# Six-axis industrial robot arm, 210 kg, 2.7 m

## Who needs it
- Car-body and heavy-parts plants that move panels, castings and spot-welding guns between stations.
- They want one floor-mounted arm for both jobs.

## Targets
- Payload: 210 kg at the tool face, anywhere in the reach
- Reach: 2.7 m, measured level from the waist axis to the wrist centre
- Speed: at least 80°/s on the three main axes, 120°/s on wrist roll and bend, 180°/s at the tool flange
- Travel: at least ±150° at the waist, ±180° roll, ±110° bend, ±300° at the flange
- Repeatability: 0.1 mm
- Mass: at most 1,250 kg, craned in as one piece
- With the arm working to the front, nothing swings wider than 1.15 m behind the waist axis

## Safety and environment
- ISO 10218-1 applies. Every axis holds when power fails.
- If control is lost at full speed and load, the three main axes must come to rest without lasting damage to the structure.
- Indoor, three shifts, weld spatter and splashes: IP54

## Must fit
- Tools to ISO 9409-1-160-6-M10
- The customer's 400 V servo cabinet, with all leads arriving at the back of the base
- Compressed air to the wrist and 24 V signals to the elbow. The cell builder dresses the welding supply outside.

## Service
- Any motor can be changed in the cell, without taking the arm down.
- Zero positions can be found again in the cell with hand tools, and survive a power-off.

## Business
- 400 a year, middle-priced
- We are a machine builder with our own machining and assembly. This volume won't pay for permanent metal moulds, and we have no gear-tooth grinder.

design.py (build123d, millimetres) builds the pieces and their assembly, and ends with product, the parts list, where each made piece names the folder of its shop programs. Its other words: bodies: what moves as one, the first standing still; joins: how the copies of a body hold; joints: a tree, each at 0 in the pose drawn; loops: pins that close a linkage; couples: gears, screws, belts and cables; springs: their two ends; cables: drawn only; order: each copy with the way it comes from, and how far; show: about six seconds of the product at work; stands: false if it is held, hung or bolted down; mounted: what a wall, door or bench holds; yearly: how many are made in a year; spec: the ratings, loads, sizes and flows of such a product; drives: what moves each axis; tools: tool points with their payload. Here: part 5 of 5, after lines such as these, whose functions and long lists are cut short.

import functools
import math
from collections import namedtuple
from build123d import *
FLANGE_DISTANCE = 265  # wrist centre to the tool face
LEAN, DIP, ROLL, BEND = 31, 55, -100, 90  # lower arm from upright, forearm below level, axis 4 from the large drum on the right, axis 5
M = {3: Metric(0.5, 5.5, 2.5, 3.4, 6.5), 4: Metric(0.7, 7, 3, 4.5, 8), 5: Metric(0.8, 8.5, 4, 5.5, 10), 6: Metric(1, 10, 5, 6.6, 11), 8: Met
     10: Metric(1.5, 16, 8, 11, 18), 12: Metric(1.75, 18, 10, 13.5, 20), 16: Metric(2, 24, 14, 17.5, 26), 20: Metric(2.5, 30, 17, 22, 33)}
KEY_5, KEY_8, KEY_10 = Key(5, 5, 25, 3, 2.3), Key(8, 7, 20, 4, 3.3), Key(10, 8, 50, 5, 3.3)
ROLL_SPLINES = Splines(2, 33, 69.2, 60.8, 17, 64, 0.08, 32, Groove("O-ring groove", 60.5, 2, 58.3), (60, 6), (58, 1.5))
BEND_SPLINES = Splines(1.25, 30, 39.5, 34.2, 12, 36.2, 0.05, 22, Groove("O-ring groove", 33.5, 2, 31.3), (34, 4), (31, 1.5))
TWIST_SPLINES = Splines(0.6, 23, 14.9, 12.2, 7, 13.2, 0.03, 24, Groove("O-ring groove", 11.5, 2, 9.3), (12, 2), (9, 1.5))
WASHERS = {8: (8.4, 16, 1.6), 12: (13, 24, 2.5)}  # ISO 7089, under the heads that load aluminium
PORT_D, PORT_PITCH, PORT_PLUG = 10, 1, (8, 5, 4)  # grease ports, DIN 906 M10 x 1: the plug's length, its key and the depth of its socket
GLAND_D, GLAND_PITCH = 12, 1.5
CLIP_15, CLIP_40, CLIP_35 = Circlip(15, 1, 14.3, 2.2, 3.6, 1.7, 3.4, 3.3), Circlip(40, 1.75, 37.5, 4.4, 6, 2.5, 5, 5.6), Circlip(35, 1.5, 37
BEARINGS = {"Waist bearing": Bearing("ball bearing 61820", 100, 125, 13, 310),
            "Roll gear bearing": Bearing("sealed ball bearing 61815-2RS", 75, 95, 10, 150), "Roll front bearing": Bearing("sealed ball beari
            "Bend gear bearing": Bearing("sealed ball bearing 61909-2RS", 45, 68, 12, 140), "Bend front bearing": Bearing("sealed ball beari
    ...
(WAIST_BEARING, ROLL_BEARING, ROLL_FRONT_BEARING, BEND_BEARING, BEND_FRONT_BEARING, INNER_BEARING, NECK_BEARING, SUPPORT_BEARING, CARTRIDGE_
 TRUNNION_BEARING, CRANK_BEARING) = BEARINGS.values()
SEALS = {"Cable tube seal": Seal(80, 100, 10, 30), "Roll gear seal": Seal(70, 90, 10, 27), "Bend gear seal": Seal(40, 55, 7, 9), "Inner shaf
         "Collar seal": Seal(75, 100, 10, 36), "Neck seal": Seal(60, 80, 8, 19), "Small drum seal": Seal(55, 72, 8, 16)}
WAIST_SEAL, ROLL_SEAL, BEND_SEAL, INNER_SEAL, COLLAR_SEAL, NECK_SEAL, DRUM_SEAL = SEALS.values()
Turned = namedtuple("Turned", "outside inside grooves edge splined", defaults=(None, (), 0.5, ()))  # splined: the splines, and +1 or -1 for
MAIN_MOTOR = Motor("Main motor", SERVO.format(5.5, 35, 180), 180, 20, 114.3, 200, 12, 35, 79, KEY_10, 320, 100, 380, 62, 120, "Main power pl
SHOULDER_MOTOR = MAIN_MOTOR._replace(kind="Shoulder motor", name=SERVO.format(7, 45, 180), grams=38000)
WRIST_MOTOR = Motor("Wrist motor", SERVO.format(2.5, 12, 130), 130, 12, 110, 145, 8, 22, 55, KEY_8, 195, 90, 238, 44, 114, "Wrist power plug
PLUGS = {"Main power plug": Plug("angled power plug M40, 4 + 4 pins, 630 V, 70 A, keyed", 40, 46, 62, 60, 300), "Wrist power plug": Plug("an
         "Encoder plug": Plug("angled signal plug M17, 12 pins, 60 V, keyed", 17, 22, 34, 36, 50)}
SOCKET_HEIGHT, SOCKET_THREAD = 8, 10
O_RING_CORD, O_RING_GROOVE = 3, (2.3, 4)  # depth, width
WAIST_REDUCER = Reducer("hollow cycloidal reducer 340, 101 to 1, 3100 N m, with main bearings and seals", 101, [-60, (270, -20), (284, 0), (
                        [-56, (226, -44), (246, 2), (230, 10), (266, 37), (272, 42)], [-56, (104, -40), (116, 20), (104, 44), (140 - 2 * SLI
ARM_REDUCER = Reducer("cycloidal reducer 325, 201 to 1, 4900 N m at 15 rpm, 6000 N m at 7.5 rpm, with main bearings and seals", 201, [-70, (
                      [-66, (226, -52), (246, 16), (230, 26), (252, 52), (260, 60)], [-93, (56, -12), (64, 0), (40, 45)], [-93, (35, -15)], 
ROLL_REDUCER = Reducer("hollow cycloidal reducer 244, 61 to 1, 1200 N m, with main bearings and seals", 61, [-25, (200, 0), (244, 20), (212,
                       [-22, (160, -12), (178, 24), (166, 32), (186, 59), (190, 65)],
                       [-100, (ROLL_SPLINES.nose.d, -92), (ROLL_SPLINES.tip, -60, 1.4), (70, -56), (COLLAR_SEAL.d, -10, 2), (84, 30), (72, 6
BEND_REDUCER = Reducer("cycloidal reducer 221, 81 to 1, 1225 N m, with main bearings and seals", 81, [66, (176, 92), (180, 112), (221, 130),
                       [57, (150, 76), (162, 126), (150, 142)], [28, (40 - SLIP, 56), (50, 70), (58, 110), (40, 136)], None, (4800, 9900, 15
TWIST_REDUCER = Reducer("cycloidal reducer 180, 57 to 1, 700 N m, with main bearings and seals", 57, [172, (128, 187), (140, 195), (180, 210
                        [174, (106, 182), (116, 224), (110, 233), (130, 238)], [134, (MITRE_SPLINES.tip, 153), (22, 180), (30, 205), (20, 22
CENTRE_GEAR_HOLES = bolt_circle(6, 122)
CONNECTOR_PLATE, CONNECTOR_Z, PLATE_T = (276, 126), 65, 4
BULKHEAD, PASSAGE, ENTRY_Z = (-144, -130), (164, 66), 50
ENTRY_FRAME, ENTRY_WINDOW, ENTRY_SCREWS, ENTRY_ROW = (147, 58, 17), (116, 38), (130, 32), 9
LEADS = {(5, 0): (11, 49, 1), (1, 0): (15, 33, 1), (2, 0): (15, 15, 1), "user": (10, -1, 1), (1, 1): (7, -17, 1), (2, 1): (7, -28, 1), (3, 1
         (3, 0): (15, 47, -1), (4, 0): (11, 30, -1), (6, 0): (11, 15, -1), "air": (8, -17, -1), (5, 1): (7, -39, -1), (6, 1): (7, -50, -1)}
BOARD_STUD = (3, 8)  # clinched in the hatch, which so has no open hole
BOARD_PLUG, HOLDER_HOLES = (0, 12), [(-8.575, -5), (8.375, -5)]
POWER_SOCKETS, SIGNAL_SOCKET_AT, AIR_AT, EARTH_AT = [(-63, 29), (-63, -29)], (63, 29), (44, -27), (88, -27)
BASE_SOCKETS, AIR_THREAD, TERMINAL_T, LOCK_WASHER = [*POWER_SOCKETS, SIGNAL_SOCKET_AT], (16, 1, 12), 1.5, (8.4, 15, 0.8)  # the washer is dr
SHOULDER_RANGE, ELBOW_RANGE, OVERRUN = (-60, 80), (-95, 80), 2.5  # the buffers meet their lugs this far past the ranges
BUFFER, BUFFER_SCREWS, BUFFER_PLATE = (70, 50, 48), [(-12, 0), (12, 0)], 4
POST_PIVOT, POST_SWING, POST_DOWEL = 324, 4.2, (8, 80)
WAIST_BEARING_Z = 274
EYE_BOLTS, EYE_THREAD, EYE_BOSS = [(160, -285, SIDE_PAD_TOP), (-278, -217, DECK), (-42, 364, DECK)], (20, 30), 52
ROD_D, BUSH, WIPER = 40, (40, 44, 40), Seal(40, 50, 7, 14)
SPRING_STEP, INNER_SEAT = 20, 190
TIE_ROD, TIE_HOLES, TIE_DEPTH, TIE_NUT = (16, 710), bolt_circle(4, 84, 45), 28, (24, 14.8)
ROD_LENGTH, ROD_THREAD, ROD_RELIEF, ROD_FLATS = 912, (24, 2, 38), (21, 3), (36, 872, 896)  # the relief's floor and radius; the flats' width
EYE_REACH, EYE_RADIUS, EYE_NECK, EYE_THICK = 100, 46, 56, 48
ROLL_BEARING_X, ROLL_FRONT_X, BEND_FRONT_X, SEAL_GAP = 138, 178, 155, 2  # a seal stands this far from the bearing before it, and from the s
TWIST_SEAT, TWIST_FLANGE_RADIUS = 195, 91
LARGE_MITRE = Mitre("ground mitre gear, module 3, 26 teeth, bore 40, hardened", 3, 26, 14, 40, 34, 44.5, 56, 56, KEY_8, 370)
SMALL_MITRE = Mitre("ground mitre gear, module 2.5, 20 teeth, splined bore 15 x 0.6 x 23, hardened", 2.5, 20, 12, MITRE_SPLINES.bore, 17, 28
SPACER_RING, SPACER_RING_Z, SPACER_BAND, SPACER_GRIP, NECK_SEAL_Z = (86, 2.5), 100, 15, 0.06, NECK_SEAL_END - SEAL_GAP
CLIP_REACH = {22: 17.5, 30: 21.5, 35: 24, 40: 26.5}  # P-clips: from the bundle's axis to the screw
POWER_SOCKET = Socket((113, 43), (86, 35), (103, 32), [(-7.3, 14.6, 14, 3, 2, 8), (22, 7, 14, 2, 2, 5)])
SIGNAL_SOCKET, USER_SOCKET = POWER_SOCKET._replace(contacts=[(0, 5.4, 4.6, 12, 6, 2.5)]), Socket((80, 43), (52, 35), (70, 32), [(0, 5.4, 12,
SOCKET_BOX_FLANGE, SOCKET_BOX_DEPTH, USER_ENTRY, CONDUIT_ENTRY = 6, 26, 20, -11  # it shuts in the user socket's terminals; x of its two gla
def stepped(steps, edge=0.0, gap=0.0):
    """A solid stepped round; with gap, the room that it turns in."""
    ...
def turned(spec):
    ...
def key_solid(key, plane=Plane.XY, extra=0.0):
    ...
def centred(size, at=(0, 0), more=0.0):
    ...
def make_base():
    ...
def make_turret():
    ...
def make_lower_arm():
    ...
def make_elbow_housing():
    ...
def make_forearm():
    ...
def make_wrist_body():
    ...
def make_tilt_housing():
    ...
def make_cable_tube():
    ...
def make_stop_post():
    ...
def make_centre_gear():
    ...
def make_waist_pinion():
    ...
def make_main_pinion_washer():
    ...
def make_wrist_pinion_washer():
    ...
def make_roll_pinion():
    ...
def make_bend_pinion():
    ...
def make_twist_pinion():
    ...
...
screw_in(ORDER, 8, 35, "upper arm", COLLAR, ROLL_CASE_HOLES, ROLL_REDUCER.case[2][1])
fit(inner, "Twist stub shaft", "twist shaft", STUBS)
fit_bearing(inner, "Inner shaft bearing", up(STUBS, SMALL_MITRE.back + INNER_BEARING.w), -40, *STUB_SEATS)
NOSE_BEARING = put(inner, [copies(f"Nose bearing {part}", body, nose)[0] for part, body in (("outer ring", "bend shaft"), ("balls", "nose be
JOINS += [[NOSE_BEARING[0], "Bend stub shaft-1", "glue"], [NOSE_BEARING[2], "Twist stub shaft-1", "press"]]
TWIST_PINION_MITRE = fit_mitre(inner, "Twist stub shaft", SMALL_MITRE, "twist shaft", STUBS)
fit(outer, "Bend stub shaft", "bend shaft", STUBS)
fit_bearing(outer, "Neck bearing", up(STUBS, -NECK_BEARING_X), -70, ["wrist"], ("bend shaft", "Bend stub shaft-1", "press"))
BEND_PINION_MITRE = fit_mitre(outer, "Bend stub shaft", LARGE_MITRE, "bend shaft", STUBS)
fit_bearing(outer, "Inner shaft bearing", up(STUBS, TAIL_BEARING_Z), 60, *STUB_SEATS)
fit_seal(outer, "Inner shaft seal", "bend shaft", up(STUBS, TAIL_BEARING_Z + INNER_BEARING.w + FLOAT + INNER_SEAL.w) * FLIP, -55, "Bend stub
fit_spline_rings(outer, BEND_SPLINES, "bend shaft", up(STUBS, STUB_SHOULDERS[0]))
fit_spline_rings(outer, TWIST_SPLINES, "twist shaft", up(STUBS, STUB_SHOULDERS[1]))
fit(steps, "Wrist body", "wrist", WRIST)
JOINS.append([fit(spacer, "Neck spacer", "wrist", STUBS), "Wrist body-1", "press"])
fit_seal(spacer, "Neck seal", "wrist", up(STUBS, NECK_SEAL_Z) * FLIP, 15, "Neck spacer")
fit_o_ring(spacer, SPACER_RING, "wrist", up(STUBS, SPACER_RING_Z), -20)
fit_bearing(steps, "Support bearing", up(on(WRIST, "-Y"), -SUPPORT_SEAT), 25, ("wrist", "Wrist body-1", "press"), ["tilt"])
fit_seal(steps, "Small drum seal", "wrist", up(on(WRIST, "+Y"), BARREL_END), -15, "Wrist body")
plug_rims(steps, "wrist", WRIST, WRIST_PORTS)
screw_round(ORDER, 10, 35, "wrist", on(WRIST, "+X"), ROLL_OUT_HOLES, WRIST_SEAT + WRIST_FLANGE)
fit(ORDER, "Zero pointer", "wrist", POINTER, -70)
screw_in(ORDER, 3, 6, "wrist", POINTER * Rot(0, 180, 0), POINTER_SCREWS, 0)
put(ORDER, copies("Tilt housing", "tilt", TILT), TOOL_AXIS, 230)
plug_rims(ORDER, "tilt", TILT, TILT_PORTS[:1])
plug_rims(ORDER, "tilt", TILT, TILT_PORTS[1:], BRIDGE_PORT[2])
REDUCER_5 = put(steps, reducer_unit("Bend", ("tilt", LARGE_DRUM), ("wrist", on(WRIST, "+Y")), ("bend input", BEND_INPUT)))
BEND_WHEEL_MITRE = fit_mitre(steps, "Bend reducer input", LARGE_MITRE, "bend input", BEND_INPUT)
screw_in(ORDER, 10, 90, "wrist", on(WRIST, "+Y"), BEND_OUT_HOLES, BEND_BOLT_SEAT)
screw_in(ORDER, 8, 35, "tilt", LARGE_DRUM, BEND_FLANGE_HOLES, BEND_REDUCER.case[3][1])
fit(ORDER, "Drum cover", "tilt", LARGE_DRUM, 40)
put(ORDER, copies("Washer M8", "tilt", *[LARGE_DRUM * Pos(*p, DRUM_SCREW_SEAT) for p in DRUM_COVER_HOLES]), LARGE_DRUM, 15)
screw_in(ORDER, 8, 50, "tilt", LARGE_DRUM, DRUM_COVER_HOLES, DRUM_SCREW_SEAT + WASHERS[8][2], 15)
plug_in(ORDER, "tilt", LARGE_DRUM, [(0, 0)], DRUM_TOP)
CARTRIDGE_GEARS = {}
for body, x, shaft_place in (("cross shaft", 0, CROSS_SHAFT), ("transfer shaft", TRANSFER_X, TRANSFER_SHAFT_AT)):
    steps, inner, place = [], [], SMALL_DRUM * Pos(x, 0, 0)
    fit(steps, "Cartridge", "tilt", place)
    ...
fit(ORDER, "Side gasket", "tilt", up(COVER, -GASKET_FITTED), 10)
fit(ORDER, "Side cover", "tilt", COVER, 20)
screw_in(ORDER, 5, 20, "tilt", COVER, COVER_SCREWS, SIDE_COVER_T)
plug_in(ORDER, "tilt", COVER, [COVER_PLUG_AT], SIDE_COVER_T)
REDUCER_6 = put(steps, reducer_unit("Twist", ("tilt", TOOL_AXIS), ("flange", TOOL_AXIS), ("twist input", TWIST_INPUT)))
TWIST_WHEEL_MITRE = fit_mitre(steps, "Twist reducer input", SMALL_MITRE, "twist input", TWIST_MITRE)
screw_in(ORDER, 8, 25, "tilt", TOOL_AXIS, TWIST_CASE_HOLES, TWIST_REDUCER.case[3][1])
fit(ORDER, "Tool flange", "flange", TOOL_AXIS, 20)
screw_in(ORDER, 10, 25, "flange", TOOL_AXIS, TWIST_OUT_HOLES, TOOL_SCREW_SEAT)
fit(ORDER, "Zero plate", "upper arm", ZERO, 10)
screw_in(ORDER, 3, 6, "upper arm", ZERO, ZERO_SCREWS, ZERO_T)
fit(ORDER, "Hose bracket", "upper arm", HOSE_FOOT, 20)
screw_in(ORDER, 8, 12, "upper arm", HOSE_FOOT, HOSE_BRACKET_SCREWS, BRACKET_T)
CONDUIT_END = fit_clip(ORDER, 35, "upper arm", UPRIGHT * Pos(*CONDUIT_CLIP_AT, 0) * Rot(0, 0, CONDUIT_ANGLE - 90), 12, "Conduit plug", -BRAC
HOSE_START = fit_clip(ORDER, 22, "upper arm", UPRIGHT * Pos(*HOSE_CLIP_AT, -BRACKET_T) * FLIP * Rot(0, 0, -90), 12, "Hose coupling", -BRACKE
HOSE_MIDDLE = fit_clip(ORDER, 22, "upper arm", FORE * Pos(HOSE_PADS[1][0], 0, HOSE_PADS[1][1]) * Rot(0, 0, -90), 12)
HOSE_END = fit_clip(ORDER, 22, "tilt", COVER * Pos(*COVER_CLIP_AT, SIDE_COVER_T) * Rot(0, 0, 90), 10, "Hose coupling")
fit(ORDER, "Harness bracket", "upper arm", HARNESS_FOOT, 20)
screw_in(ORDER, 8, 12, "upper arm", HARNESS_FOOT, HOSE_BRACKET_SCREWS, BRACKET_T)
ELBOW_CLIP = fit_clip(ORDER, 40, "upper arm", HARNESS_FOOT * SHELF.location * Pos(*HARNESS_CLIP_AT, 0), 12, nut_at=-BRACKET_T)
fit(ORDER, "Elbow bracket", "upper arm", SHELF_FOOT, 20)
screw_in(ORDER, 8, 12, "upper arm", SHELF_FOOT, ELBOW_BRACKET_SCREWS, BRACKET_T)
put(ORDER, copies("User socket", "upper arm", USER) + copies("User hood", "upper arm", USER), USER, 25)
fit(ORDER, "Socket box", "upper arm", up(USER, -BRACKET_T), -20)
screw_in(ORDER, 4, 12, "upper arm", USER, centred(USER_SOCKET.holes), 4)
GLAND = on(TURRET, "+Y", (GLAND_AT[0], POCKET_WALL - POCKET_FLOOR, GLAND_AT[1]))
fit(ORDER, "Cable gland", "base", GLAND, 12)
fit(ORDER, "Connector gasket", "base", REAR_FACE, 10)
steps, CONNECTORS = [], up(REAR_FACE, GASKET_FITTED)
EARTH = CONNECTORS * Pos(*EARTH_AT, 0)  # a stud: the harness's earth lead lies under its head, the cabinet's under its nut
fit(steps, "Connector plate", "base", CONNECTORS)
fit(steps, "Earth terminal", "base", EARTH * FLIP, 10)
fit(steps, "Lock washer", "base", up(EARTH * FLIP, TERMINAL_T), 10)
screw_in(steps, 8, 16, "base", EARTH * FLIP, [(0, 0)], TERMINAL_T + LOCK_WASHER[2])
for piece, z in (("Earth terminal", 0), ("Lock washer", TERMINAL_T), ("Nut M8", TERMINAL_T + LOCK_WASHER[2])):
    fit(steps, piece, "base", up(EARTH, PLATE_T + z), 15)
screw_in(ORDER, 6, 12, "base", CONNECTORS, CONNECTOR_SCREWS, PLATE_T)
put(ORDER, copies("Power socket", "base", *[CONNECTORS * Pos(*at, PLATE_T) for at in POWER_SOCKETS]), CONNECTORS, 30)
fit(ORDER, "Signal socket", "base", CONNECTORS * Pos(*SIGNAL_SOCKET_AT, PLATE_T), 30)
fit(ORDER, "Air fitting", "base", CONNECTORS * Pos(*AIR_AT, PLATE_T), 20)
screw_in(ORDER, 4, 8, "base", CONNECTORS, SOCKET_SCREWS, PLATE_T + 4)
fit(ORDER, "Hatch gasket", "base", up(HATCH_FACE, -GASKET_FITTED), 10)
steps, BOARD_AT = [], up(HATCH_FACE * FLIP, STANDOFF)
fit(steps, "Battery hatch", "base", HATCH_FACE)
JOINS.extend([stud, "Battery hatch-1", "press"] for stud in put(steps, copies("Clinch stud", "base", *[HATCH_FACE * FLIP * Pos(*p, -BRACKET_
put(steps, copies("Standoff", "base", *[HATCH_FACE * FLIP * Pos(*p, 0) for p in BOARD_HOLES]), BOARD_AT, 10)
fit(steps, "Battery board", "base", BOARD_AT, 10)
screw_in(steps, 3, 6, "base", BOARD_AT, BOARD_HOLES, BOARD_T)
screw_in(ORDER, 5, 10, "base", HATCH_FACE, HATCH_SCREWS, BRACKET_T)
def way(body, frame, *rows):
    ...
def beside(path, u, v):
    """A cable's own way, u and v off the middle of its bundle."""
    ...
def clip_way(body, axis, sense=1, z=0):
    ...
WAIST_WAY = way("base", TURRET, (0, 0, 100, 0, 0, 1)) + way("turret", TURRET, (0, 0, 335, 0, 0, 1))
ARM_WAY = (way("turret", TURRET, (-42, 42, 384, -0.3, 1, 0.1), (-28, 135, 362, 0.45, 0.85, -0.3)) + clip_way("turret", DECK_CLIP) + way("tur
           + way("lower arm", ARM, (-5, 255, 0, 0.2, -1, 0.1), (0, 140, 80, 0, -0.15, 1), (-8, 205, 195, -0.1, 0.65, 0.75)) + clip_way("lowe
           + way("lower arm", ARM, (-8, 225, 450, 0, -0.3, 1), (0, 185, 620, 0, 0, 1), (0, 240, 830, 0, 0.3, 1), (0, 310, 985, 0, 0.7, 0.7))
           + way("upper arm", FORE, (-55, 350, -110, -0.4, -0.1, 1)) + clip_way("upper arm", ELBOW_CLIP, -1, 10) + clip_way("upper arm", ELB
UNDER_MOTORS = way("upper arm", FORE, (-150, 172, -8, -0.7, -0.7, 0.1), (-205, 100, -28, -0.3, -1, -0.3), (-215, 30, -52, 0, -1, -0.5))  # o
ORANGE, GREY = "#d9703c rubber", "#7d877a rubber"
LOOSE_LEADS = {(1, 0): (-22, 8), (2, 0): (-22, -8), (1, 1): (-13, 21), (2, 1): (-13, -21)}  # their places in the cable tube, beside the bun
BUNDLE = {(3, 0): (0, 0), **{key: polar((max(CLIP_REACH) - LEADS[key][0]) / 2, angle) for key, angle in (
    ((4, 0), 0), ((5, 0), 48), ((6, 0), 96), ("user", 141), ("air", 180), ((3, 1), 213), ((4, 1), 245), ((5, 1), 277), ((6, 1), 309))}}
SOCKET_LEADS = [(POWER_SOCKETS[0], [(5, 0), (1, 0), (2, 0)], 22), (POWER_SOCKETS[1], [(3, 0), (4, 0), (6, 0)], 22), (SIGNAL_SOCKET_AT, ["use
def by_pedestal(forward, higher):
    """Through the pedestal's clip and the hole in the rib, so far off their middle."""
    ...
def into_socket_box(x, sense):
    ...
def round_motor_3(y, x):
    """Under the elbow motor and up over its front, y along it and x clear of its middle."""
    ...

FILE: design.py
BRANCHES = {
    (1, 0): way("turret", TURRET, (22, -66, 410, 0.65, -0.65, 0.35)) + by_pedestal(-7.5, 0) + way("turret", TURRET, (12, -270, 420, -1, -0.1, 0), (-125, -275, 445, -0.9, 0.2, 0.4)),
    (1, 1): way("turret", TURRET, (18, -62, 425, 0.7, -0.6, 0.3)) + by_pedestal(0, 10) + way("turret", TURRET, (20, -265, 448, -1, 0, 0.4), (-72, -232, 640, 0, 0.15, 1)),
    (2, 0): way("turret", TURRET, (38, -60, 406, 0.65, -0.65, 0.35)) + by_pedestal(7.5, 0) + way("turret", TURRET, (105, -320, 420, 0.5, -0.8, 0), (240, -385, 425, 0.9, -0.45, 0.1)),
    (2, 1): way("turret", TURRET, (46, -55, 392, 0.6, -0.7, 0.4)) + by_pedestal(0, -10) + way("turret", TURRET, (95, -330, 395, 0.2, -1, 0), (150, -540, 470, 0.45, -0.8, 0.35)),
    (3, 0): UNDER_MOTORS + way("upper arm", FORE, (-190, -25, -160, 0.2, -0.6, -0.8), (-140, -130, -225, 0.1, -1, 0)),
    (3, 1): UNDER_MOTORS + way("upper arm", FORE, (-205, -10, -190, 0.2, -0.3, -1), (-60, -80, -365, 1, -0.4, -0.2), (125, -200, -300, 0.6, -0.3, 0.7), (178, -235, -262, 0.5, -0.8, -0.3), (185, -285, -302, -0.5, -0.6, -0.6),
                               (125, -300, -315, -1, -0.2, -0.2), (-40, -335, -345, -1, -0.1, 0.3)),
    (4, 0): UNDER_MOTORS + round_motor_3(-300, 100),
    (5, 0): UNDER_MOTORS + round_motor_3(-235, 102) + way("upper arm", FORE, (-10, -175, -45, -0.5, 0.1, 1)),
    (6, 0): [],
    (4, 1): UNDER_MOTORS + way("upper arm", FORE, (-232, -15, -110, -0.1, -0.6, -0.8), (-205, -90, -160, 0.4, -0.8, 0)),
    (5, 1): UNDER_MOTORS + way("upper arm", FORE, (-232, -45, -52, -0.1, -1, 0.1), (-215, -125, -25, 0.5, -0.6, 0.3)),
    (6, 1): [],
    "user": way("upper arm", FORE, (-20, 195, 70, 0.4, -0.3, 1), (40, 70, 162, -0.3, -1, 0), (-22, 0, 152, -0.7, -0.7, -0.1), (-72, -115, 150, -0.1, -1, -0.1), (-28, -188, 112, 0.75, -0.3, -0.6)) + into_socket_box(USER_ENTRY, 1),
    "air": way("upper arm", FORE, (20, 190, 60, 1, -0.3, 0.6), (165, 75, 135, 1, -0.5, -0.1)) + clip_way("upper arm", HOSE_START, 1, -28)}


def terminal(key):
    """Where a lead starts behind the connector plate."""
    if key == "air":
        return (*AIR_AT, PLATE_T - AIR_THREAD[2])
    at, leads, pitch = next(socket for socket in SOCKET_LEADS if key in socket[1])
    return at[0] + (leads.index(key) - (len(leads) - 1) / 2) * pitch, at[1], PLATE_T - 18


def harness():
    for key, (d, y, row) in LEADS.items():
        bundled, colour = BUNDLE.get(key), "black rubber" if key == "air" else ORANGE if key[1] == 0 else GREY
        start = way("base", CONNECTORS, (*terminal(key), 0, 0, -1)) + way("base", BULKHEAD_FACE, *[(y, -row * ENTRY_ROW, z, 0, 0, -1) for z in (ENTRY_FRAME[2], BULKHEAD[0] - BULKHEAD[1])])
        path = beside(WAIST_WAY, *(LOOSE_LEADS.get(key) or (bundled[0] + 11, bundled[1])))
        shared = len(UNDER_MOTORS) * (BRANCHES[key][:1] == UNDER_MOTORS[:1])
        if bundled:
            path += beside(WAIST_WAY + ARM_WAY + UNDER_MOTORS[:shared], *bundled)[len(WAIST_WAY):]
        yield {"d": d, "finish": colour, "through": start + path + BRANCHES[key][shared:] + ([PLUG_TAILS[key]] if isinstance(key, tuple) else [])}
    x, y = POWER_SOCKETS[1]
    yield {"d": 5, "finish": "#8fae2e plastic", "through": way("base", EARTH, (-7, 0, -3, -0.6, 0, -0.8)) + way("base", CONNECTORS, (AIR_AT[0], y - 12, -34, -1, 0, 0), (x + 37, y, PLATE_T - 18, 0, 0, 1))}  # earth, 10 mm2
    x, y = SIGNAL_SOCKET_AT
    yield {"d": 5, "finish": GREY, "through": way("base", BOARD_AT, (*BOARD_PLUG, 8, 0, 0, 1)) + clip_way("base", GLAND, 1, 24) + way("base", CONNECTORS, (x - 32, y + 11, PLATE_T - 18, 0, 0, 1))}
    yield {"d": 30, "finish": "#a9b0ac plastic", "through": into_socket_box(CONDUIT_ENTRY, -1) + way("upper arm", FORE, (66, -156, 100, 0.4, 0.4, 0.8), (160, -80, 142, 0.75, 0.62, 0.05)) + clip_way("upper arm", CONDUIT_END, 1, -45)}
    yield {"d": 22, "finish": "black rubber", "through": clip_way("upper arm", HOSE_START, 1, 33) + way("upper arm", FORE, (480, 42, 88, 1, 0, -0.02)) + clip_way("upper arm", HOSE_MIDDLE)
           + way("upper arm", FORE, (840, 85, 45, 1, 0.4, -0.7), (935, 105, -110, 0.45, -0.1, -1), (1060, 45, -225, 1, -0.4, -0.6), (1228, -20, -250, 1, -0.35, 0.2))
           + way("tilt", TILT, (-28, -168, -5, 0.55, 0.55, 0.65)) + clip_way("tilt", HOSE_END, -1, 33)}


# ================================================================ pieces
WHITE, STEEL, BLACK = "#e4e4de paint", "ground steel", "#14181a paint"
IRON, GEAR_STEEL, SHAFT_STEEL, MILD, ALUMINIUM = "ductile iron", "case-hardening steel 16MnCr5", "alloy steel 42CrMo4", "mild steel S235", "aluminium 6061-T6"
MADE = {
    IRON: {WHITE: ["Base", "Turret", "Lower arm", "Elbow housing", "Wrist body", "Tilt housing"]},
    "aluminium A356": {WHITE: ["Forearm"]},
    GEAR_STEEL: {STEEL: ["Centre gear", "Waist pinion", "Roll pinion", "Bend pinion", "Twist pinion", "Roll gear", "Bend gear", "Twist gear", "Transfer gear"], "steel": ["Roll sleeve", "Bend sleeve", "Twist sleeve"]},
    SHAFT_STEEL: {STEEL: ["Bend stub shaft", "Twist stub shaft", "Transfer shaft"], "blackened steel": ["Crank pin", "Trunnion pin", "Tool flange"], "chrome": ["Balancer rod"], WHITE: ["Stop block"]},
    "steel C45": {STEEL: ["Cable tube", "Cartridge", "Neck spacer", "Main pinion washer", "Wrist pinion washer", "Spring plate"], WHITE: ["Rod eye"]},
    "structural steel S355": {"steel": ["Roll tube", "Bend tube", "Twist tube"], "blackened steel": ["Stop post"], WHITE: ["Balancer can", "Balancer head", "Trunnion collar", "Balancer cap"]},
    "spring steel": {"blackened steel": ["Outer spring", "Inner spring"]},
    MILD: {WHITE: ["Battery hatch", "Hose bracket", "Harness bracket", "Elbow bracket"], "zinc steel": ["Connector plate"]},
    ALUMINIUM: {WHITE: ["Motor plate", "Drum cover", "Side cover"]},
    "phosphor bronze": {"bronze": ["Guide ring"]},
    "stainless steel 304": {"stainless steel": ["Zero plate", "Zero pointer"]},
    "rubber NBR": {"black rubber": ["Connector gasket", "Side gasket", "Hatch gasket"]},
    "FR4": {"green plastic": ["Battery board"]}}
PIECES = {name: {"folder": name.lower().replace(" ", "_"), "material": material, "finish": finish} for material, finishes in MADE.items() for finish, names in finishes.items() for name in names}


def thread(male, d, start, end, pitch=None):
    return {"male": male, "d": d, "pitch": pitch or M[d].pitch, "from": list(start), "to": list(end)}


def buy(piece, name, material, finish, grams=None, threads=(), **more):
    PIECES[piece] = {"bought": name, "material": material, "finish": finish, **({"grams": grams} if grams else {}), **({"threads": list(threads)} if threads else {}), **more}


for motor in (MAIN_MOTOR, SHOULDER_MOTOR, WRIST_MOTOR):
    kind = motor.kind
    sockets = [thread(True, PLUGS[name].thread, plane.from_local_coords((0, 0, SOCKET_HEIGHT)), plane.from_local_coords((0, 0, SOCKET_HEIGHT + SOCKET_THREAD)), 1) for name, plane in socket_places(motor).items()]
    buy(f"{kind} case", motor.name, "aluminium", BLACK, round(0.28 * motor.grams), sockets)
    buy(f"{kind} stator", motor.name, "electrical steel and copper", "copper", round(0.38 * motor.grams))
    buy(f"{kind} rotor", motor.name, "steel and magnets", STEEL, round(0.24 * motor.grams), [thread(False, motor.screw, (0, 0, motor.reach), (0, 0, motor.reach - 28))])
    buy(f"{kind} brake", motor.name, "steel", "zinc steel", round(motor.flange**4 / 380000))
    buy(f"{kind} encoder", motor.name, "plastic", "green plastic", 90)
    buy(f"{kind} balls", motor.name, "bearing steel", STEEL, round(motor.bearing**3 / 4500))
for motor in (MAIN_MOTOR, WRIST_MOTOR):
    PIECES[f"{motor.kind} O-ring"] = {"bought": f"ORING {motor.seal}x{O_RING_CORD}"}
for kind, reducer in (("Waist", WAIST_REDUCER), ("Arm", ARM_REDUCER), ("Roll", ROLL_REDUCER), ("Bend", BEND_REDUCER), ("Twist", TWIST_REDUCER)):
    _, _, points, d, deep = REDUCER_HOLES[reducer.name]
    face, top = reducer.carrier[-1][1], reducer.drive[-1][1]
    buy(f"{kind} reducer case", reducer.name, "steel", WHITE, reducer.grams[0])
    buy(f"{kind} reducer carrier", reducer.name, "steel", STEEL, reducer.grams[1], [thread(False, d, (*p, face), (*p, face - deep)) for p in points if deep])
    buy(f"{kind} reducer input", reducer.name, "steel", STEEL, reducer.grams[2], [thread(False, 6, (*p, top), (*p, top - 16)) for p in CENTRE_GEAR_HOLES if reducer is WAIST_REDUCER])
for kind, bearing in BEARINGS.items():
    for ring, share in (("outer ring", 0.7), ("inner ring", 0.3)):
        buy(f"{kind} {ring}", f"{bearing.name}, {bearing.d} x {bearing.od} x {bearing.w}", "bearing steel", STEEL, round(share * bearing.grams))
for part, grams in (("outer ring", 7), ("balls", 4), ("inner ring", 5)):
    buy(f"Nose bearing {part}", "ball bearing 61902 C3, 15 x 28 x 7", "bearing steel", STEEL, grams)
for piece, mitre in (("Large mitre gear", LARGE_MITRE), ("Small mitre gear", SMALL_MITRE)):
    buy(piece, mitre.name, "case-hardened steel", STEEL, mitre.grams)
for piece, plug in PLUGS.items():
    buy(piece, plug.name, "zinc", "#26282a paint", plug.grams, [thread(False, plug.thread, (0, 0, 0), (0, 0, SOCKET_THREAD + 1), 1)])
for key in (KEY_5, KEY_8):
    buy(f"Key {key.w}x{key.h}x{key.length}", f"parallel key DIN6885 A {key.w} x {key.h} x {key.length}, steel C45", "steel C45", "bright steel")
buy("Circlip 15", "shaft circlip DIN 471 15 x 1, groove 14.3 x 1.1", "spring steel", "blackened spring steel", 0.718)
buy("Circlip 40", "shaft circlip DIN 471 40 x 1.75, groove 37.5 x 1.85", "spring steel", "blackened spring steel", 6.01)
buy("Circlip 35", "bore circlip DIN 472 35 x 1.5, groove 37 x 1.6", "spring steel", "blackened spring steel", 3.5)
for d in CLIP_REACH:
    buy(f"P-clip {d}", f"cushioned loop clamp for a {d} mm hose, long leg, M6", "zinc steel", "zinc steel", 6 + d / 2)
buy("Bush", "wrapped bronze bush 40 x 44 x 40, with grease pockets", "bronze", "bronze", 88)
buy("Rod wiper", "rod wiper {} x {} x {}, nbr in a steel case".format(*WIPER), "rubber", "black rubber", WIPER.grams)
buy("Tie rod", "stud bolt DIN 976 M{} x {}, class 8.8".format(*TIE_ROD), "bolt steel 23MnB4", "zinc steel", 945, [thread(True, TIE_ROD[0], (0, 0, 0), (0, 0, -TIE_ROD[1]))])
PIECES["Balancer rod"]["threads"] = [thread(True, ROD_THREAD[0], (0, 0, ROD_LENGTH + ROD_THREAD[2]), (0, 0, ROD_LENGTH), ROD_THREAD[1])]
PIECES["Rod eye"]["threads"] = [thread(False, ROD_THREAD[0], (0, 0, -EYE_REACH), (0, 0, ROD_THREAD[2] + 4 - EYE_REACH), ROD_THREAD[1])]
buy("Entry frame", "split cable entry frame {} x {} x {}, IP54, with gasket and strain-relief grommets for 14 leads".format(*ENTRY_FRAME), "PA6-GF30", "black plastic", 150)
buy("Tube bushing", "push-in cable bushing for a 70 mm bore, polyamide", "PA6", "black plastic", 15)
buy("Socket box", "back box for a bulkhead housing 6B, IP65, with gasket, cable gland M16 and a fitting for 30 mm conduit", "aluminium", BLACK, 140,
    [thread(False, 4, (*p, 0), (*p, -SOCKET_BOX_FLANGE)) for p in centred(USER_SOCKET.holes)])
for kind, seal in SEALS.items():
    buy(kind, f"rotary shaft seal {seal.d} x {seal.od} x {seal.w}, type A, nbr", "rubber", "black rubber", seal.grams)
buy("Grease plug", "taper screw plug DIN906 M10x1, steel, hexagon socket 5", MILD, "zinc steel", 3.9, [{**thread(True, PORT_D, (0, 0, 0), (0, 0, -PORT_PLUG[0]), PORT_PITCH), "taper": "1:16"}])
buy("Eye bolt", "eye bolt DIN580 M20, 1200 kg, steel C15E, zinc-plated", "forged steel C15E", "zinc steel", 420, [thread(True, EYE_THREAD[0], (0, 0, -EYE_THREAD[1]), (0, 0, 0))])
buy("Buffer", "crush buffer {} x {} x {}, aluminium honeycomb of 40 MPa in a polyurethane skin, on a steel plate with two holes for M6".format(*BUFFER), "aluminium honeycomb on steel", "#cfc9b8 plastic", 215)
buy("Standoff", "hexagon standoff M3 x 10, female-female, 5.5 across flats, brass", "brass", "brass", 1.76, [thread(False, 3, (0, 0, 0), (0, 0, 5)), thread(False, 3, (0, 0, 10), (0, 0, 5))])
buy("Power socket", "rectangular connector 16B, bulkhead housing with modular insert, 690 V, 6 contacts of 70 A and 4 of 40 A, coded", "aluminium", "grey paint", 320)
buy("Signal socket", "rectangular connector 16B, bulkhead housing with crimp insert, 72 pins, 250 V, 10 A", "aluminium", "grey paint", 260)
buy("Air fitting", "push-in bulkhead union for 8 mm tube, M16 x 1, 10 bar", "brass", "nickel", 32, [thread(True, AIR_THREAD[0], (0, 0, 0), (0, 0, -AIR_THREAD[2]), AIR_THREAD[1])])
buy("User socket", "rectangular connector 6B, 16 pins, 250 V, 10 A", "aluminium", "grey paint", 190)
buy("User hood", "rectangular connector 6B, 16 pins, 250 V, 10 A", "aluminium", "grey paint", 190)
buy("Earth terminal", "ring terminal M8, 10 mm2", "copper", "tin", 2)
buy("Lock washer", "toothed lock washer DIN 6797 A M8, 8.4 x 15 x 0.8", "spring steel", "zinc steel", 0.6)
buy("Conduit plug", "round user plug, 35 mm, 16 pins, for 30 mm conduit", "plastic", "#a9b0ac plastic", 160)
buy("Hose coupling", "hose coupling, 22 mm", "aluminium", "black plastic", 60)
PIECES.update({"Dowel": {"bought": "ISO2338 8x20"}, "Post dowel": {"bought": "ISO2338 {}x{}".format(*POST_DOWEL)}, "Cable gland": {"bought": f"GLAND M{GLAND_D}"},
               "Clinch stud": {"bought": "STUD M{}x{}".format(*BOARD_STUD)}})
PIECES.update({f"Nut M{d}": {"bought": f"ISO4032 M{d}"} for d in (6, 8, 16)})
PIECES.update({f"Washer M{d}": {"bought": f"ISO7089 M{d}"} for d in WASHERS})

PIECES.update({f"O-ring {bore}x{cord}": {"bought": f"ORING {bore}x{cord}"} for bore, cord in sorted(O_RINGS)})
PIECES.update({f"Screw M{d}x{length}": {"bought": f"ISO4762 M{d}x{length}", "finish": "#c9cac4 paint"} for d, length in SCREWS})


# ================================================================ axes and gearing
def hinge(name, parent, body, frame, span=None, pose=0):
    return {"name": name, "type": "hinge", "on": parent, "moves": body, "at": point(frame, 0, 0, 0), "axis": heading(frame, 0, 0, 1), **({"range": [span[0] - pose, span[1] - pose]} if span else {})}


def turning(body, parent, frame):
    return hinge(body, parent, body, frame)


def geared(follows, drive, ratio, *between):
    return {"follows": follows, "drive": drive, "ratio": ratio, "between": list(between)}


def reduced(follows, drive, ratio, unit):
    return {**geared(follows, drive, ratio, unit[2], unit[1]), "unit": True}


# Axes 1, 2 and 3 have hard stops just past their ranges
JOINTS = [
    hinge("waist", "base", "turret", WAIST_CASE, (-175, 175)),
    hinge("shoulder", "turret", "lower arm", SHOULDER_CASE, SHOULDER_RANGE, LEAN),
    hinge("elbow", "lower arm", "upper arm", ELBOW_CASE, ELBOW_RANGE, DIP - LEAN),
    hinge("roll", "upper arm", "wrist", COLLAR, (-200, 200), ROLL),
    hinge("bend", "wrist", "tilt", LARGE_DRUM, (-125, 125), BEND),
    hinge("twist", "tilt", "flange", up(TOOL_AXIS, TWIST_SEAT), (-360, 360)),
    turning("balancer", "turret", on(BALANCER, "+Y")),
    {**hinge("stop post", "turret", "stop post", POST_AXIS, (-POST_SWING, POST_SWING)), "slack": True},
    {"name": "balancer rod", "type": "slide", "on": "balancer", "moves": "balancer rod", "at": point(BALANCER, 0, 0, 0), "axis": heading(BALANCER, 0, 0, 1)},
    turning("centre gear", "base", up(TURRET, WAIST_BEARING_Z)), turning("rotor 1", "turret", MOTOR_1), turning("rotor 2", "turret", MOTOR_2), turning("rotor 3", "upper arm", MOTOR_3),
    turning("roll shaft", "upper arm", up(SHAFTS, ROLL_BEARING_X)), turning("rotor 4", "upper arm", WRIST_MOTORS[4]),
    turning("bend input", "tilt", BEND_INPUT), turning("bend shaft", "wrist", STUBS),
    turning("twist input", "tilt", TWIST_MITRE), turning("transfer shaft", "tilt", TRANSFER_SHAFT_AT), turning("cross shaft", "tilt", CROSS_SHAFT),
    # Rolling the wrist also turns the shafts of axes 5 and 6, and bending it turns that of axis 6. Each such share is a hinge of its own,
    # taken by a bearing's row of balls, so that the shares add up at the shaft or rotor
    turning("nose bearing balls", "bend shaft", STUBS), turning("twist shaft", "nose bearing balls", STUBS),
    turning("motor 5 balls", "upper arm", WRIST_MOTORS[5]), turning("rotor 5", "motor 5 balls", WRIST_MOTORS[5]),
    turning("motor 6 front balls", "upper arm", WRIST_MOTORS[6]), turning("motor 6 rear balls", "motor 6 front balls", WRIST_MOTORS[6]), turning("rotor 6", "motor 6 rear balls", WRIST_MOTORS[6])]
NOSE_SHARE = (BEND_REDUCER.ratio - 1) * BEND_SENSE - CROSS_SENSE  # the twist shaft against the bend shaft, for one turn of axis 5
COUPLES = [
    reduced("centre gear", "waist", WAIST_REDUCER.ratio, REDUCER_1), geared("rotor 1", "centre gear", WAIST_STAGE * (1 - 1 / WAIST_REDUCER.ratio), DRIVE_1[2], "Centre gear-1"),
    reduced("rotor 2", "shoulder", ARM_REDUCER.ratio, REDUCER_2), reduced("rotor 3", "elbow", -ARM_REDUCER.ratio, REDUCER_3),
    reduced("roll shaft", "roll", ROLL_REDUCER.ratio, REDUCER_4), geared("rotor 4", "roll shaft", REAR_STAGE[4], DRIVE_4[2], "Roll gear-1"),
    reduced("bend input", "bend", -BEND_REDUCER.ratio, REDUCER_5), geared("bend shaft", "bend input", BEND_SENSE * (1 - 1 / BEND_REDUCER.ratio), BEND_PINION_MITRE, BEND_WHEEL_MITRE),
    geared("motor 5 balls", "roll", REAR_STAGE[5], DRIVE_5[2], "Bend gear-1"), geared("rotor 5", "bend shaft", -REAR_STAGE[5], DRIVE_5[2], "Bend gear-1"),
    reduced("twist input", "twist", TWIST_REDUCER.ratio, REDUCER_6), geared("transfer shaft", "twist input", TWIST_SENSE, CARTRIDGE_GEARS["transfer shaft"][0], TWIST_WHEEL_MITRE),
    geared("cross shaft", "transfer shaft", TRANSFER_SENSE, CARTRIDGE_GEARS["cross shaft"][1], CARTRIDGE_GEARS["transfer shaft"][1]),
    geared("nose bearing balls", "bend", NOSE_SHARE, TWIST_PINION_MITRE, CARTRIDGE_GEARS["cross shaft"][0]),
    geared("twist shaft", "cross shaft", CROSS_SENSE, TWIST_PINION_MITRE, CARTRIDGE_GEARS["cross shaft"][0]),
    geared("motor 6 front balls", "roll", REAR_STAGE[6], DRIVE_6[2], "Twist gear-1"), geared("motor 6 rear balls", "nose bearing balls", REAR_STAGE[6] * CROSS_SENSE / NOSE_SHARE, DRIVE_6[2], "Twist gear-1"),
    geared("rotor 6", "twist shaft", -REAR_STAGE[6], DRIVE_6[2], "Twist gear-1")]
# Each rating is the lesser of the reducer's and of the motor's times the ratio at 85 per cent (5950, 7690, 5980, 1205, 1255 and 755 N m);
# axes 2 and 3 run at half their top speed on average, 7.5 rpm. At full stretch with 210 kg the elbow holds 5000 N m. The shoulder holds 10600,
# of which the balancer takes 5900; no pose leaves its drive more than 5600. The balancer's pull tilts reducer 2 with 4.6 kN m at most.
DRIVES = [{"joint": joint, "by": list(drive[:2]), "rated": rated, "peak": peak, "speed": speed, "brake": True, **more} for joint, drive, rated, peak, speed, more in (
    ("waist", DRIVE_1, 3100, 7800, 90, {}), ("shoulder", DRIVE_2, 6000, 12250, 89, {}), ("elbow", DRIVE_3, 5900, 12250, 89, {}),
    ("roll", DRIVE_4, 1200, 3000, 140, {}), ("bend", DRIVE_5, 1200, 3000, 145, {"with": "roll"}), ("twist", DRIVE_6, 700, 1750, 220, {"with": "bend"}))]


def placed(piece, shape):
    return [place * shape for place in PLACES[piece]]


if __name__ == "__main__":
    assembly = Compound(children=[
        *placed("Base", make_base()),  # Base
        *placed("Cable tube", make_cable_tube()),  # Cable tube
        *placed("Centre gear", make_centre_gear()),  # Centre gear
        *placed("Turret", make_turret()),  # Turret
        *placed("Stop post", make_stop_post()),  # Stop post
        *placed("Lower arm", make_lower_arm()),  # Lower arm
        *placed("Stop block", make_stop_block()),  # Stop block
        *placed("Balancer head", make_balancer_head()),  # Balancer head
        *placed("Inner spring", make_inner_spring()),  # Inner spring
        *placed("Outer spring", make_outer_spring()),  # Outer spring
        *placed("Balancer rod", make_balancer_rod()),  # Balancer rod
        *placed("Spring plate", make_spring_plate()),  # Spring plate
        *placed("Guide ring", make_guide_ring()),  # Guide ring
        *placed("Rod eye", make_rod_eye()),  # Rod eye
        *placed("Balancer can", make_balancer_can()),  # Balancer can
        *placed("Trunnion collar", make_trunnion_collar()),  # Trunnion collar
        *placed("Balancer cap", make_balancer_cap()),  # Balancer cap
        *placed("Trunnion pin", make_trunnion_pin()),  # Trunnion pin
        *placed("Crank pin", make_crank_pin()),  # Crank pin
        *placed("Waist pinion", make_waist_pinion()),  # Waist pinion
        *placed("Main pinion washer", make_main_pinion_washer()),  # Main pinion washer
        *placed("Elbow housing", make_elbow_housing()),  # Elbow housing
        *placed("Roll gear", make_roll_gear()),  # Roll gear
        *placed("Bend gear", make_bend_gear()),  # Bend gear
        *placed("Twist gear", make_twist_gear()),  # Twist gear
        *placed("Motor plate", make_motor_plate()),  # Motor plate
        *placed("Roll pinion", make_roll_pinion()),  # Roll pinion
        *placed("Wrist pinion washer", make_wrist_pinion_washer()),  # Wrist pinion washer
        *placed("Bend pinion", make_bend_pinion()),  # Bend pinion
        *placed("Twist pinion", make_twist_pinion()),  # Twist pinion
        *placed("Forearm", make_forearm()),  # Forearm
        *placed("Twist tube", make_twist_tube()),  # Twist tube
        *placed("Twist sleeve", make_twist_sleeve()),  # Twist sleeve
        *placed("Bend tube", make_bend_tube()),  # Bend tube
        *placed("Bend sleeve", make_bend_sleeve()),  # Bend sleeve
        *placed("Roll tube", make_roll_tube()),  # Roll tube
        *placed("Roll sleeve", make_roll_sleeve()),  # Roll sleeve
        *placed("Twist stub shaft", make_twist_stub_shaft()),  # Twist stub shaft
        *placed("Bend stub shaft", make_bend_stub_shaft()),  # Bend stub shaft
        *placed("Wrist body", make_wrist_body()),  # Wrist body
        *placed("Neck spacer", make_neck_spacer()),  # Neck spacer
        *placed("Tilt housing", make_tilt_housing()),  # Tilt housing
        *placed("Drum cover", make_drum_cover()),  # Drum cover
        *placed("Cartridge", make_cartridge()),  # Cartridge
        *placed("Transfer shaft", make_transfer_shaft()),  # Transfer shaft
        *placed("Transfer gear", make_transfer_gear()),  # Transfer gear
        *placed("Side gasket", make_side_gasket()),  # Side gasket
        *placed("Side cover", make_side_cover()),  # Side cover
        *placed("Tool flange", make_tool_flange()),  # Tool flange
        *placed("Zero plate", make_zero_plate()),  # Zero plate
        *placed("Zero pointer", make_zero_pointer()),  # Zero pointer
        *placed("Hose bracket", make_hose_bracket()),  # Hose bracket
        *placed("Harness bracket", make_harness_bracket()),  # Harness bracket
        *placed("Elbow bracket", make_elbow_bracket()),  # Elbow bracket
        *placed("Connector gasket", make_connector_gasket()),  # Connector gasket
        *placed("Connector plate", make_connector_plate()),  # Connector plate
        *placed("Hatch gasket", make_hatch_gasket()),  # Hatch gasket
        *placed("Battery hatch", make_battery_hatch()),  # Battery hatch
        *placed("Battery board", make_battery_board()),  # Battery board
        *placed("Grease plug", make_screw_plug()),  # Grease plug
        *placed("Waist reducer case", make_reducer_case(WAIST_REDUCER)),  # Waist reducer case
        *placed("Waist reducer carrier", make_reducer_carrier(WAIST_REDUCER)),  # Waist reducer carrier
        *placed("Waist reducer input", make_reducer_input(WAIST_REDUCER)),  # Waist reducer input
        *placed("Waist bearing outer ring", make_bearing_ring(BEARINGS["Waist bearing"], True)),  # Waist bearing outer ring
        *placed("Waist bearing inner ring", make_bearing_ring(BEARINGS["Waist bearing"], False)),  # Waist bearing inner ring
        *placed("Bush", turned(Turned([0, (BUSH[1], BUSH[2])], [0, (BUSH[0] + 0.04, BUSH[2])]))),  # Bush
        *placed("Trunnion bearing outer ring", make_bearing_ring(BEARINGS["Trunnion bearing"], True)),  # Trunnion bearing outer ring
        *placed("Trunnion bearing inner ring", make_bearing_ring(BEARINGS["Trunnion bearing"], False)),  # Trunnion bearing inner ring
        *placed("Crank bearing outer ring", make_bearing_ring(BEARINGS["Crank bearing"], True)),  # Crank bearing outer ring
        *placed("Crank bearing inner ring", make_bearing_ring(BEARINGS["Crank bearing"], False)),  # Crank bearing inner ring
        *placed("Cable tube seal", make_shaft_seal(WAIST_SEAL)),  # Cable tube seal
        *placed("Roll gear seal", make_shaft_seal(ROLL_SEAL)),  # Roll gear seal
        *placed("Bend gear seal", make_shaft_seal(BEND_SEAL)),  # Bend gear seal
        *placed("Inner shaft seal", make_shaft_seal(INNER_SEAL)),  # Inner shaft seal
        *placed("Collar seal", make_shaft_seal(COLLAR_SEAL)),  # Collar seal
        *placed("Neck seal", make_shaft_seal(NECK_SEAL)),  # Neck seal
        *placed("Small drum seal", make_shaft_seal(DRUM_SEAL)),  # Small drum seal
        *placed("Eye bolt", make_eye_bolt()),  # Eye bolt
        *placed("P-clip 40", make_p_clip(40)),  # P-clip 40
        *placed("Arm reducer case", make_reducer_case(ARM_REDUCER)),  # Arm reducer case
        *placed("Arm reducer carrier", make_reducer_carrier(ARM_REDUCER)),  # Arm reducer carrier
        *placed("Arm reducer input", make_reducer_input(ARM_REDUCER)),  # Arm reducer input

        *placed("Shoulder motor case", make_motor_case(SHOULDER_MOTOR)),  # Shoulder motor case
        *placed("Shoulder motor rotor", make_motor_rotor(SHOULDER_MOTOR)),  # Shoulder motor rotor
        *placed("Shoulder motor stator", make_motor_stator(SHOULDER_MOTOR)),  # Shoulder motor stator
        *placed("Shoulder motor brake", make_motor_brake(SHOULDER_MOTOR)),  # Shoulder motor brake
        *placed("Shoulder motor encoder", make_motor_encoder(SHOULDER_MOTOR)),  # Shoulder motor encoder
        *placed("Shoulder motor balls", make_motor_balls(SHOULDER_MOTOR)),  # Shoulder motor balls
        *placed("Main motor O-ring", make_o_ring(MAIN_MOTOR.seal, O_RING_CORD)),  # Main motor O-ring
        *placed("Main power plug", make_plug(PLUGS["Main power plug"])),  # Main power plug
        *placed("Encoder plug", make_plug(PLUGS["Encoder plug"])),  # Encoder plug
        *placed("Buffer", make_buffer()),  # Buffer
        *placed("Rod wiper", make_shaft_seal(WIPER)),  # Rod wiper
        *placed("Tie rod", stepped([-TIE_ROD[1], (TIE_ROD[0], 0)], 1)),  # Tie rod
        *placed("Nut M16", hexagon(*TIE_NUT, TIE_ROD[0])),  # Nut M16
        *placed("Post dowel", stepped([0, POST_DOWEL], 0.8)),  # Post dowel
        *placed("Tube bushing", make_tube_bushing()),  # Tube bushing
        *placed("Entry frame", make_entry_frame()),  # Entry frame
        *placed("P-clip 30", make_p_clip(30)),  # P-clip 30
        *placed("Main motor case", make_motor_case(MAIN_MOTOR)),  # Main motor case
        *placed("Main motor rotor", make_motor_rotor(MAIN_MOTOR)),  # Main motor rotor
        *placed("Main motor stator", make_motor_stator(MAIN_MOTOR)),  # Main motor stator
        *placed("Main motor brake", make_motor_brake(MAIN_MOTOR)),  # Main motor brake
        *placed("Main motor encoder", make_motor_encoder(MAIN_MOTOR)),  # Main motor encoder
        *placed("Main motor balls", make_motor_balls(MAIN_MOTOR)),  # Main motor balls
        *placed("Roll gear bearing outer ring", make_bearing_ring(BEARINGS["Roll gear bearing"], True)),  # Roll gear bearing outer ring
        *placed("Roll gear bearing inner ring", make_bearing_ring(BEARINGS["Roll gear bearing"], False)),  # Roll gear bearing inner ring
        *placed("Roll front bearing outer ring", make_bearing_ring(BEARINGS["Roll front bearing"], True)),  # Roll front bearing outer ring
        *placed("Roll front bearing inner ring", make_bearing_ring(BEARINGS["Roll front bearing"], False)),  # Roll front bearing inner ring
        *placed("Key 8x7x20", key_solid(KEY_8)),  # Key 8x7x20
        *placed("Bend gear bearing outer ring", make_bearing_ring(BEARINGS["Bend gear bearing"], True)),  # Bend gear bearing outer ring
        *placed("Bend gear bearing inner ring", make_bearing_ring(BEARINGS["Bend gear bearing"], False)),  # Bend gear bearing inner ring
        *placed("Bend front bearing outer ring", make_bearing_ring(BEARINGS["Bend front bearing"], True)),  # Bend front bearing outer ring
        *placed("Bend front bearing inner ring", make_bearing_ring(BEARINGS["Bend front bearing"], False)),  # Bend front bearing inner ring
        *placed("Inner shaft bearing outer ring", make_bearing_ring(BEARINGS["Inner shaft bearing"], True)),  # Inner shaft bearing outer ring
        *placed("Inner shaft bearing inner ring", make_bearing_ring(BEARINGS["Inner shaft bearing"], False)),  # Inner shaft bearing inner ring
        *placed("Key 5x5x25", key_solid(KEY_5)),  # Key 5x5x25
        *placed("Dowel", stepped([0, (8, 20)], 0.8)),  # Dowel
        *placed("Wrist motor case", make_motor_case(WRIST_MOTOR)),  # Wrist motor case
        *placed("Wrist motor rotor", make_motor_rotor(WRIST_MOTOR)),  # Wrist motor rotor
        *placed("Wrist motor stator", make_motor_stator(WRIST_MOTOR)),  # Wrist motor stator
        *placed("Wrist motor brake", make_motor_brake(WRIST_MOTOR)),  # Wrist motor brake
        *placed("Wrist motor encoder", make_motor_encoder(WRIST_MOTOR)),  # Wrist motor encoder
        *placed("Wrist motor balls", make_motor_balls(WRIST_MOTOR)),  # Wrist motor balls
        *placed("Wrist motor O-ring", make_o_ring(WRIST_MOTOR.seal, O_RING_CORD)),  # Wrist motor O-ring
        *placed("O-ring 60x6", make_o_ring(*ROLL_SPLINES.neck_ring)),  # O-ring 60x6
        *placed("O-ring 58x1.5", make_o_ring(*ROLL_SPLINES.nose_ring)),  # O-ring 58x1.5
        *placed("O-ring 34x4", make_o_ring(*BEND_SPLINES.neck_ring)),  # O-ring 34x4
        *placed("O-ring 31x1.5", make_o_ring(*BEND_SPLINES.nose_ring)),  # O-ring 31x1.5
        *placed("O-ring 12x2", make_o_ring(*TWIST_SPLINES.neck_ring)),  # O-ring 12x2
        *placed("O-ring 9x1.5", make_o_ring(*TWIST_SPLINES.nose_ring)),  # O-ring 9x1.5
        *placed("O-ring 86x2.5", make_o_ring(*SPACER_RING)),  # O-ring 86x2.5
        *placed("Wrist power plug", make_plug(PLUGS["Wrist power plug"])),  # Wrist power plug
        *placed("Roll reducer case", make_reducer_case(ROLL_REDUCER)),  # Roll reducer case
        *placed("Roll reducer carrier", make_reducer_carrier(ROLL_REDUCER)),  # Roll reducer carrier
        *placed("Roll reducer input", make_reducer_input(ROLL_REDUCER)),  # Roll reducer input
        *placed("Nose bearing outer ring", make_bearing_ring(INNER_BEARING, True, balls=False)),  # Nose bearing outer ring
        *placed("Nose bearing balls", make_bearing_balls(INNER_BEARING)),  # Nose bearing balls
        *placed("Nose bearing inner ring", make_bearing_ring(INNER_BEARING, False)),  # Nose bearing inner ring
        *placed("Small mitre gear", make_mitre(SMALL_MITRE)),  # Small mitre gear
        *placed("Circlip 15", make_shaft_circlip(CLIP_15)),  # Circlip 15
        *placed("Neck bearing outer ring", make_bearing_ring(BEARINGS["Neck bearing"], True)),  # Neck bearing outer ring
        *placed("Neck bearing inner ring", make_bearing_ring(BEARINGS["Neck bearing"], False)),  # Neck bearing inner ring
        *placed("Large mitre gear", make_mitre(LARGE_MITRE)),  # Large mitre gear
        *placed("Circlip 40", make_shaft_circlip(CLIP_40)),  # Circlip 40
        *placed("Support bearing outer ring", make_bearing_ring(BEARINGS["Support bearing"], True)),  # Support bearing outer ring
        *placed("Support bearing inner ring", make_bearing_ring(BEARINGS["Support bearing"], False)),  # Support bearing inner ring
        *placed("Bend reducer case", make_reducer_case(BEND_REDUCER)),  # Bend reducer case
        *placed("Bend reducer carrier", make_reducer_carrier(BEND_REDUCER)),  # Bend reducer carrier
        *placed("Bend reducer input", make_reducer_input(BEND_REDUCER)),  # Bend reducer input
        *placed("Cartridge bearing outer ring", make_bearing_ring(BEARINGS["Cartridge bearing"], True)),  # Cartridge bearing outer ring
        *placed("Cartridge bearing inner ring", make_bearing_ring(BEARINGS["Cartridge bearing"], False)),  # Cartridge bearing inner ring
        *placed("Circlip 35", make_bore_circlip(CLIP_35)),  # Circlip 35

        *placed("Twist reducer case", make_reducer_case(TWIST_REDUCER)),  # Twist reducer case
        *placed("Twist reducer carrier", make_reducer_carrier(TWIST_REDUCER)),  # Twist reducer carrier
        *placed("Twist reducer input", make_reducer_input(TWIST_REDUCER)),  # Twist reducer input
        *placed("P-clip 35", make_p_clip(35)),  # P-clip 35
        *placed("Conduit plug", make_coupling(35)),  # Conduit plug
        *placed("Nut M6", hexagon(10, 5.2, 6)),  # Nut M6
        *placed("P-clip 22", make_p_clip(22)),  # P-clip 22
        *placed("Hose coupling", make_coupling(22)),  # Hose coupling
        *placed("User socket", make_socket(USER_SOCKET)),  # User socket
        *placed("User hood", make_hood()),  # User hood
        *placed("Socket box", make_socket_box()),  # Socket box
        *placed("Cable gland", make_cable_gland()),  # Cable gland
        *placed("Earth terminal", turned(Turned([0, (16, TERMINAL_T)], [0, (8.4, TERMINAL_T)], edge=0))),  # Earth terminal
        *placed("Lock washer", make_washer(*LOCK_WASHER)),  # Lock washer
        *placed("Washer M8", make_washer(*WASHERS[8])),  # Washer M8
        *placed("Washer M12", make_washer(*WASHERS[12])),  # Washer M12
        *placed("Nut M8", hexagon(13, 6.8, 8)),  # Nut M8
        *placed("Power socket", make_socket(POWER_SOCKET)),  # Power socket
        *placed("Signal socket", make_socket(SIGNAL_SOCKET)),  # Signal socket
        *placed("Air fitting", make_air_fitting()),  # Air fitting
        *placed("Clinch stud", stepped([0, BOARD_STUD], 0.3)),  # Clinch stud
        *placed("Standoff", make_standoff()),  # Standoff
        *placed("Screw M6x16", make_screw(6, 16)),  # Screw M6x16
        *placed("Screw M6x20", make_screw(6, 20)),  # Screw M6x20
        *placed("Screw M5x30", make_screw(5, 30)),  # Screw M5x30
        *placed("Screw M12x45", make_screw(12, 45)),  # Screw M12x45
        *placed("Screw M6x30", make_screw(6, 30)),  # Screw M6x30
        *placed("Screw M12x30", make_screw(12, 30)),  # Screw M12x30
        *placed("Screw M12x60", make_screw(12, 60)),  # Screw M12x60
        *placed("Screw M6x12", make_screw(6, 12)),  # Screw M6x12
        *placed("Screw M12x35", make_screw(12, 35)),  # Screw M12x35
        *placed("Screw M16x60", make_screw(16, 60)),  # Screw M16x60
        *placed("Screw M16x35", make_screw(16, 35)),  # Screw M16x35
        *placed("Screw M20x50", make_screw(20, 50)),  # Screw M20x50
        *placed("Screw M12x100", make_screw(12, 100)),  # Screw M12x100
        *placed("Screw M8x30", make_screw(8, 30)),  # Screw M8x30
        *placed("Screw M8x25", make_screw(8, 25)),  # Screw M8x25
        *placed("Screw M8x35", make_screw(8, 35)),  # Screw M8x35
        *placed("Screw M10x35", make_screw(10, 35)),  # Screw M10x35
        *placed("Screw M10x90", make_screw(10, 90)),  # Screw M10x90
        *placed("Screw M8x50", make_screw(8, 50)),  # Screw M8x50
        *placed("Screw M5x16", make_screw(5, 16)),  # Screw M5x16
        *placed("Screw M5x20", make_screw(5, 20)),  # Screw M5x20
        *placed("Screw M10x25", make_screw(10, 25)),  # Screw M10x25
        *placed("Screw M3x6", make_screw(3, 6)),  # Screw M3x6
        *placed("Screw M8x12", make_screw(8, 12)),  # Screw M8x12
        *placed("Screw M6x10", make_screw(6, 10)),  # Screw M6x10
        *placed("Screw M4x12", make_screw(4, 12)),  # Screw M4x12
        *placed("Screw M8x16", make_screw(8, 16)),  # Screw M8x16
        *placed("Screw M4x8", make_screw(4, 8)),  # Screw M4x8
        *placed("Screw M5x10", make_screw(5, 10)),  # Screw M5x10
    ])

product = {
    "name": "Six-axis industrial robot arm, 210 kg, 2.7 m",
    "yearly": 400,
    "pieces": PIECES,
    "bodies": BODIES,
    "joins": JOINS,
    "joints": JOINTS,
    "loops": [{"between": ["balancer rod", "lower arm"], "at": list(CRANK_PIN), "axis": [0, 1, 0]}],
    "couples": COUPLES,
    "drives": DRIVES,
    "tools": [{"on": "Tool flange-1", "at": point(TOOL_AXIS, 0, 0, FLANGE_DISTANCE), "payload_kg": 210}],
    "springs": [{"copy": f"{name}-1", "from": ["balancer rod", point(BALANCER, 0, 0, ROD_END - spring.seat)], "to": ["balancer", point(BALANCER, 0, 0, INNER_SEAT + spring.seat)]} for name, spring in SPRINGS.items()],
    "cables": list(harness()),
    "order": ORDER,
    "show": [
        {"move": {"shoulder": 12, "elbow": -30, "roll": 100, "bend": -143}, "seconds": 1.4},
        {"move": {"shoulder": -35, "elbow": -45, "bend": -205}, "seconds": 1},
        {"move": {"waist": 90, "twist": 180}, "seconds": 1.4},
        {"move": {"shoulder": 15, "elbow": -25, "bend": -135, "twist": -180}, "seconds": 1.8},
        {"move": {"waist": 0, "shoulder": 0, "elbow": 0, "roll": 0, "bend": 0, "twist": 0}, "seconds": 1.4}],
    "stands": False,
    "mounted": ["Base-1"],
    "spec": {"grams": 1100000, "volts": 400, "ip": 54, "mates": [["Tool flange-1", "PCD 160"]]},
}
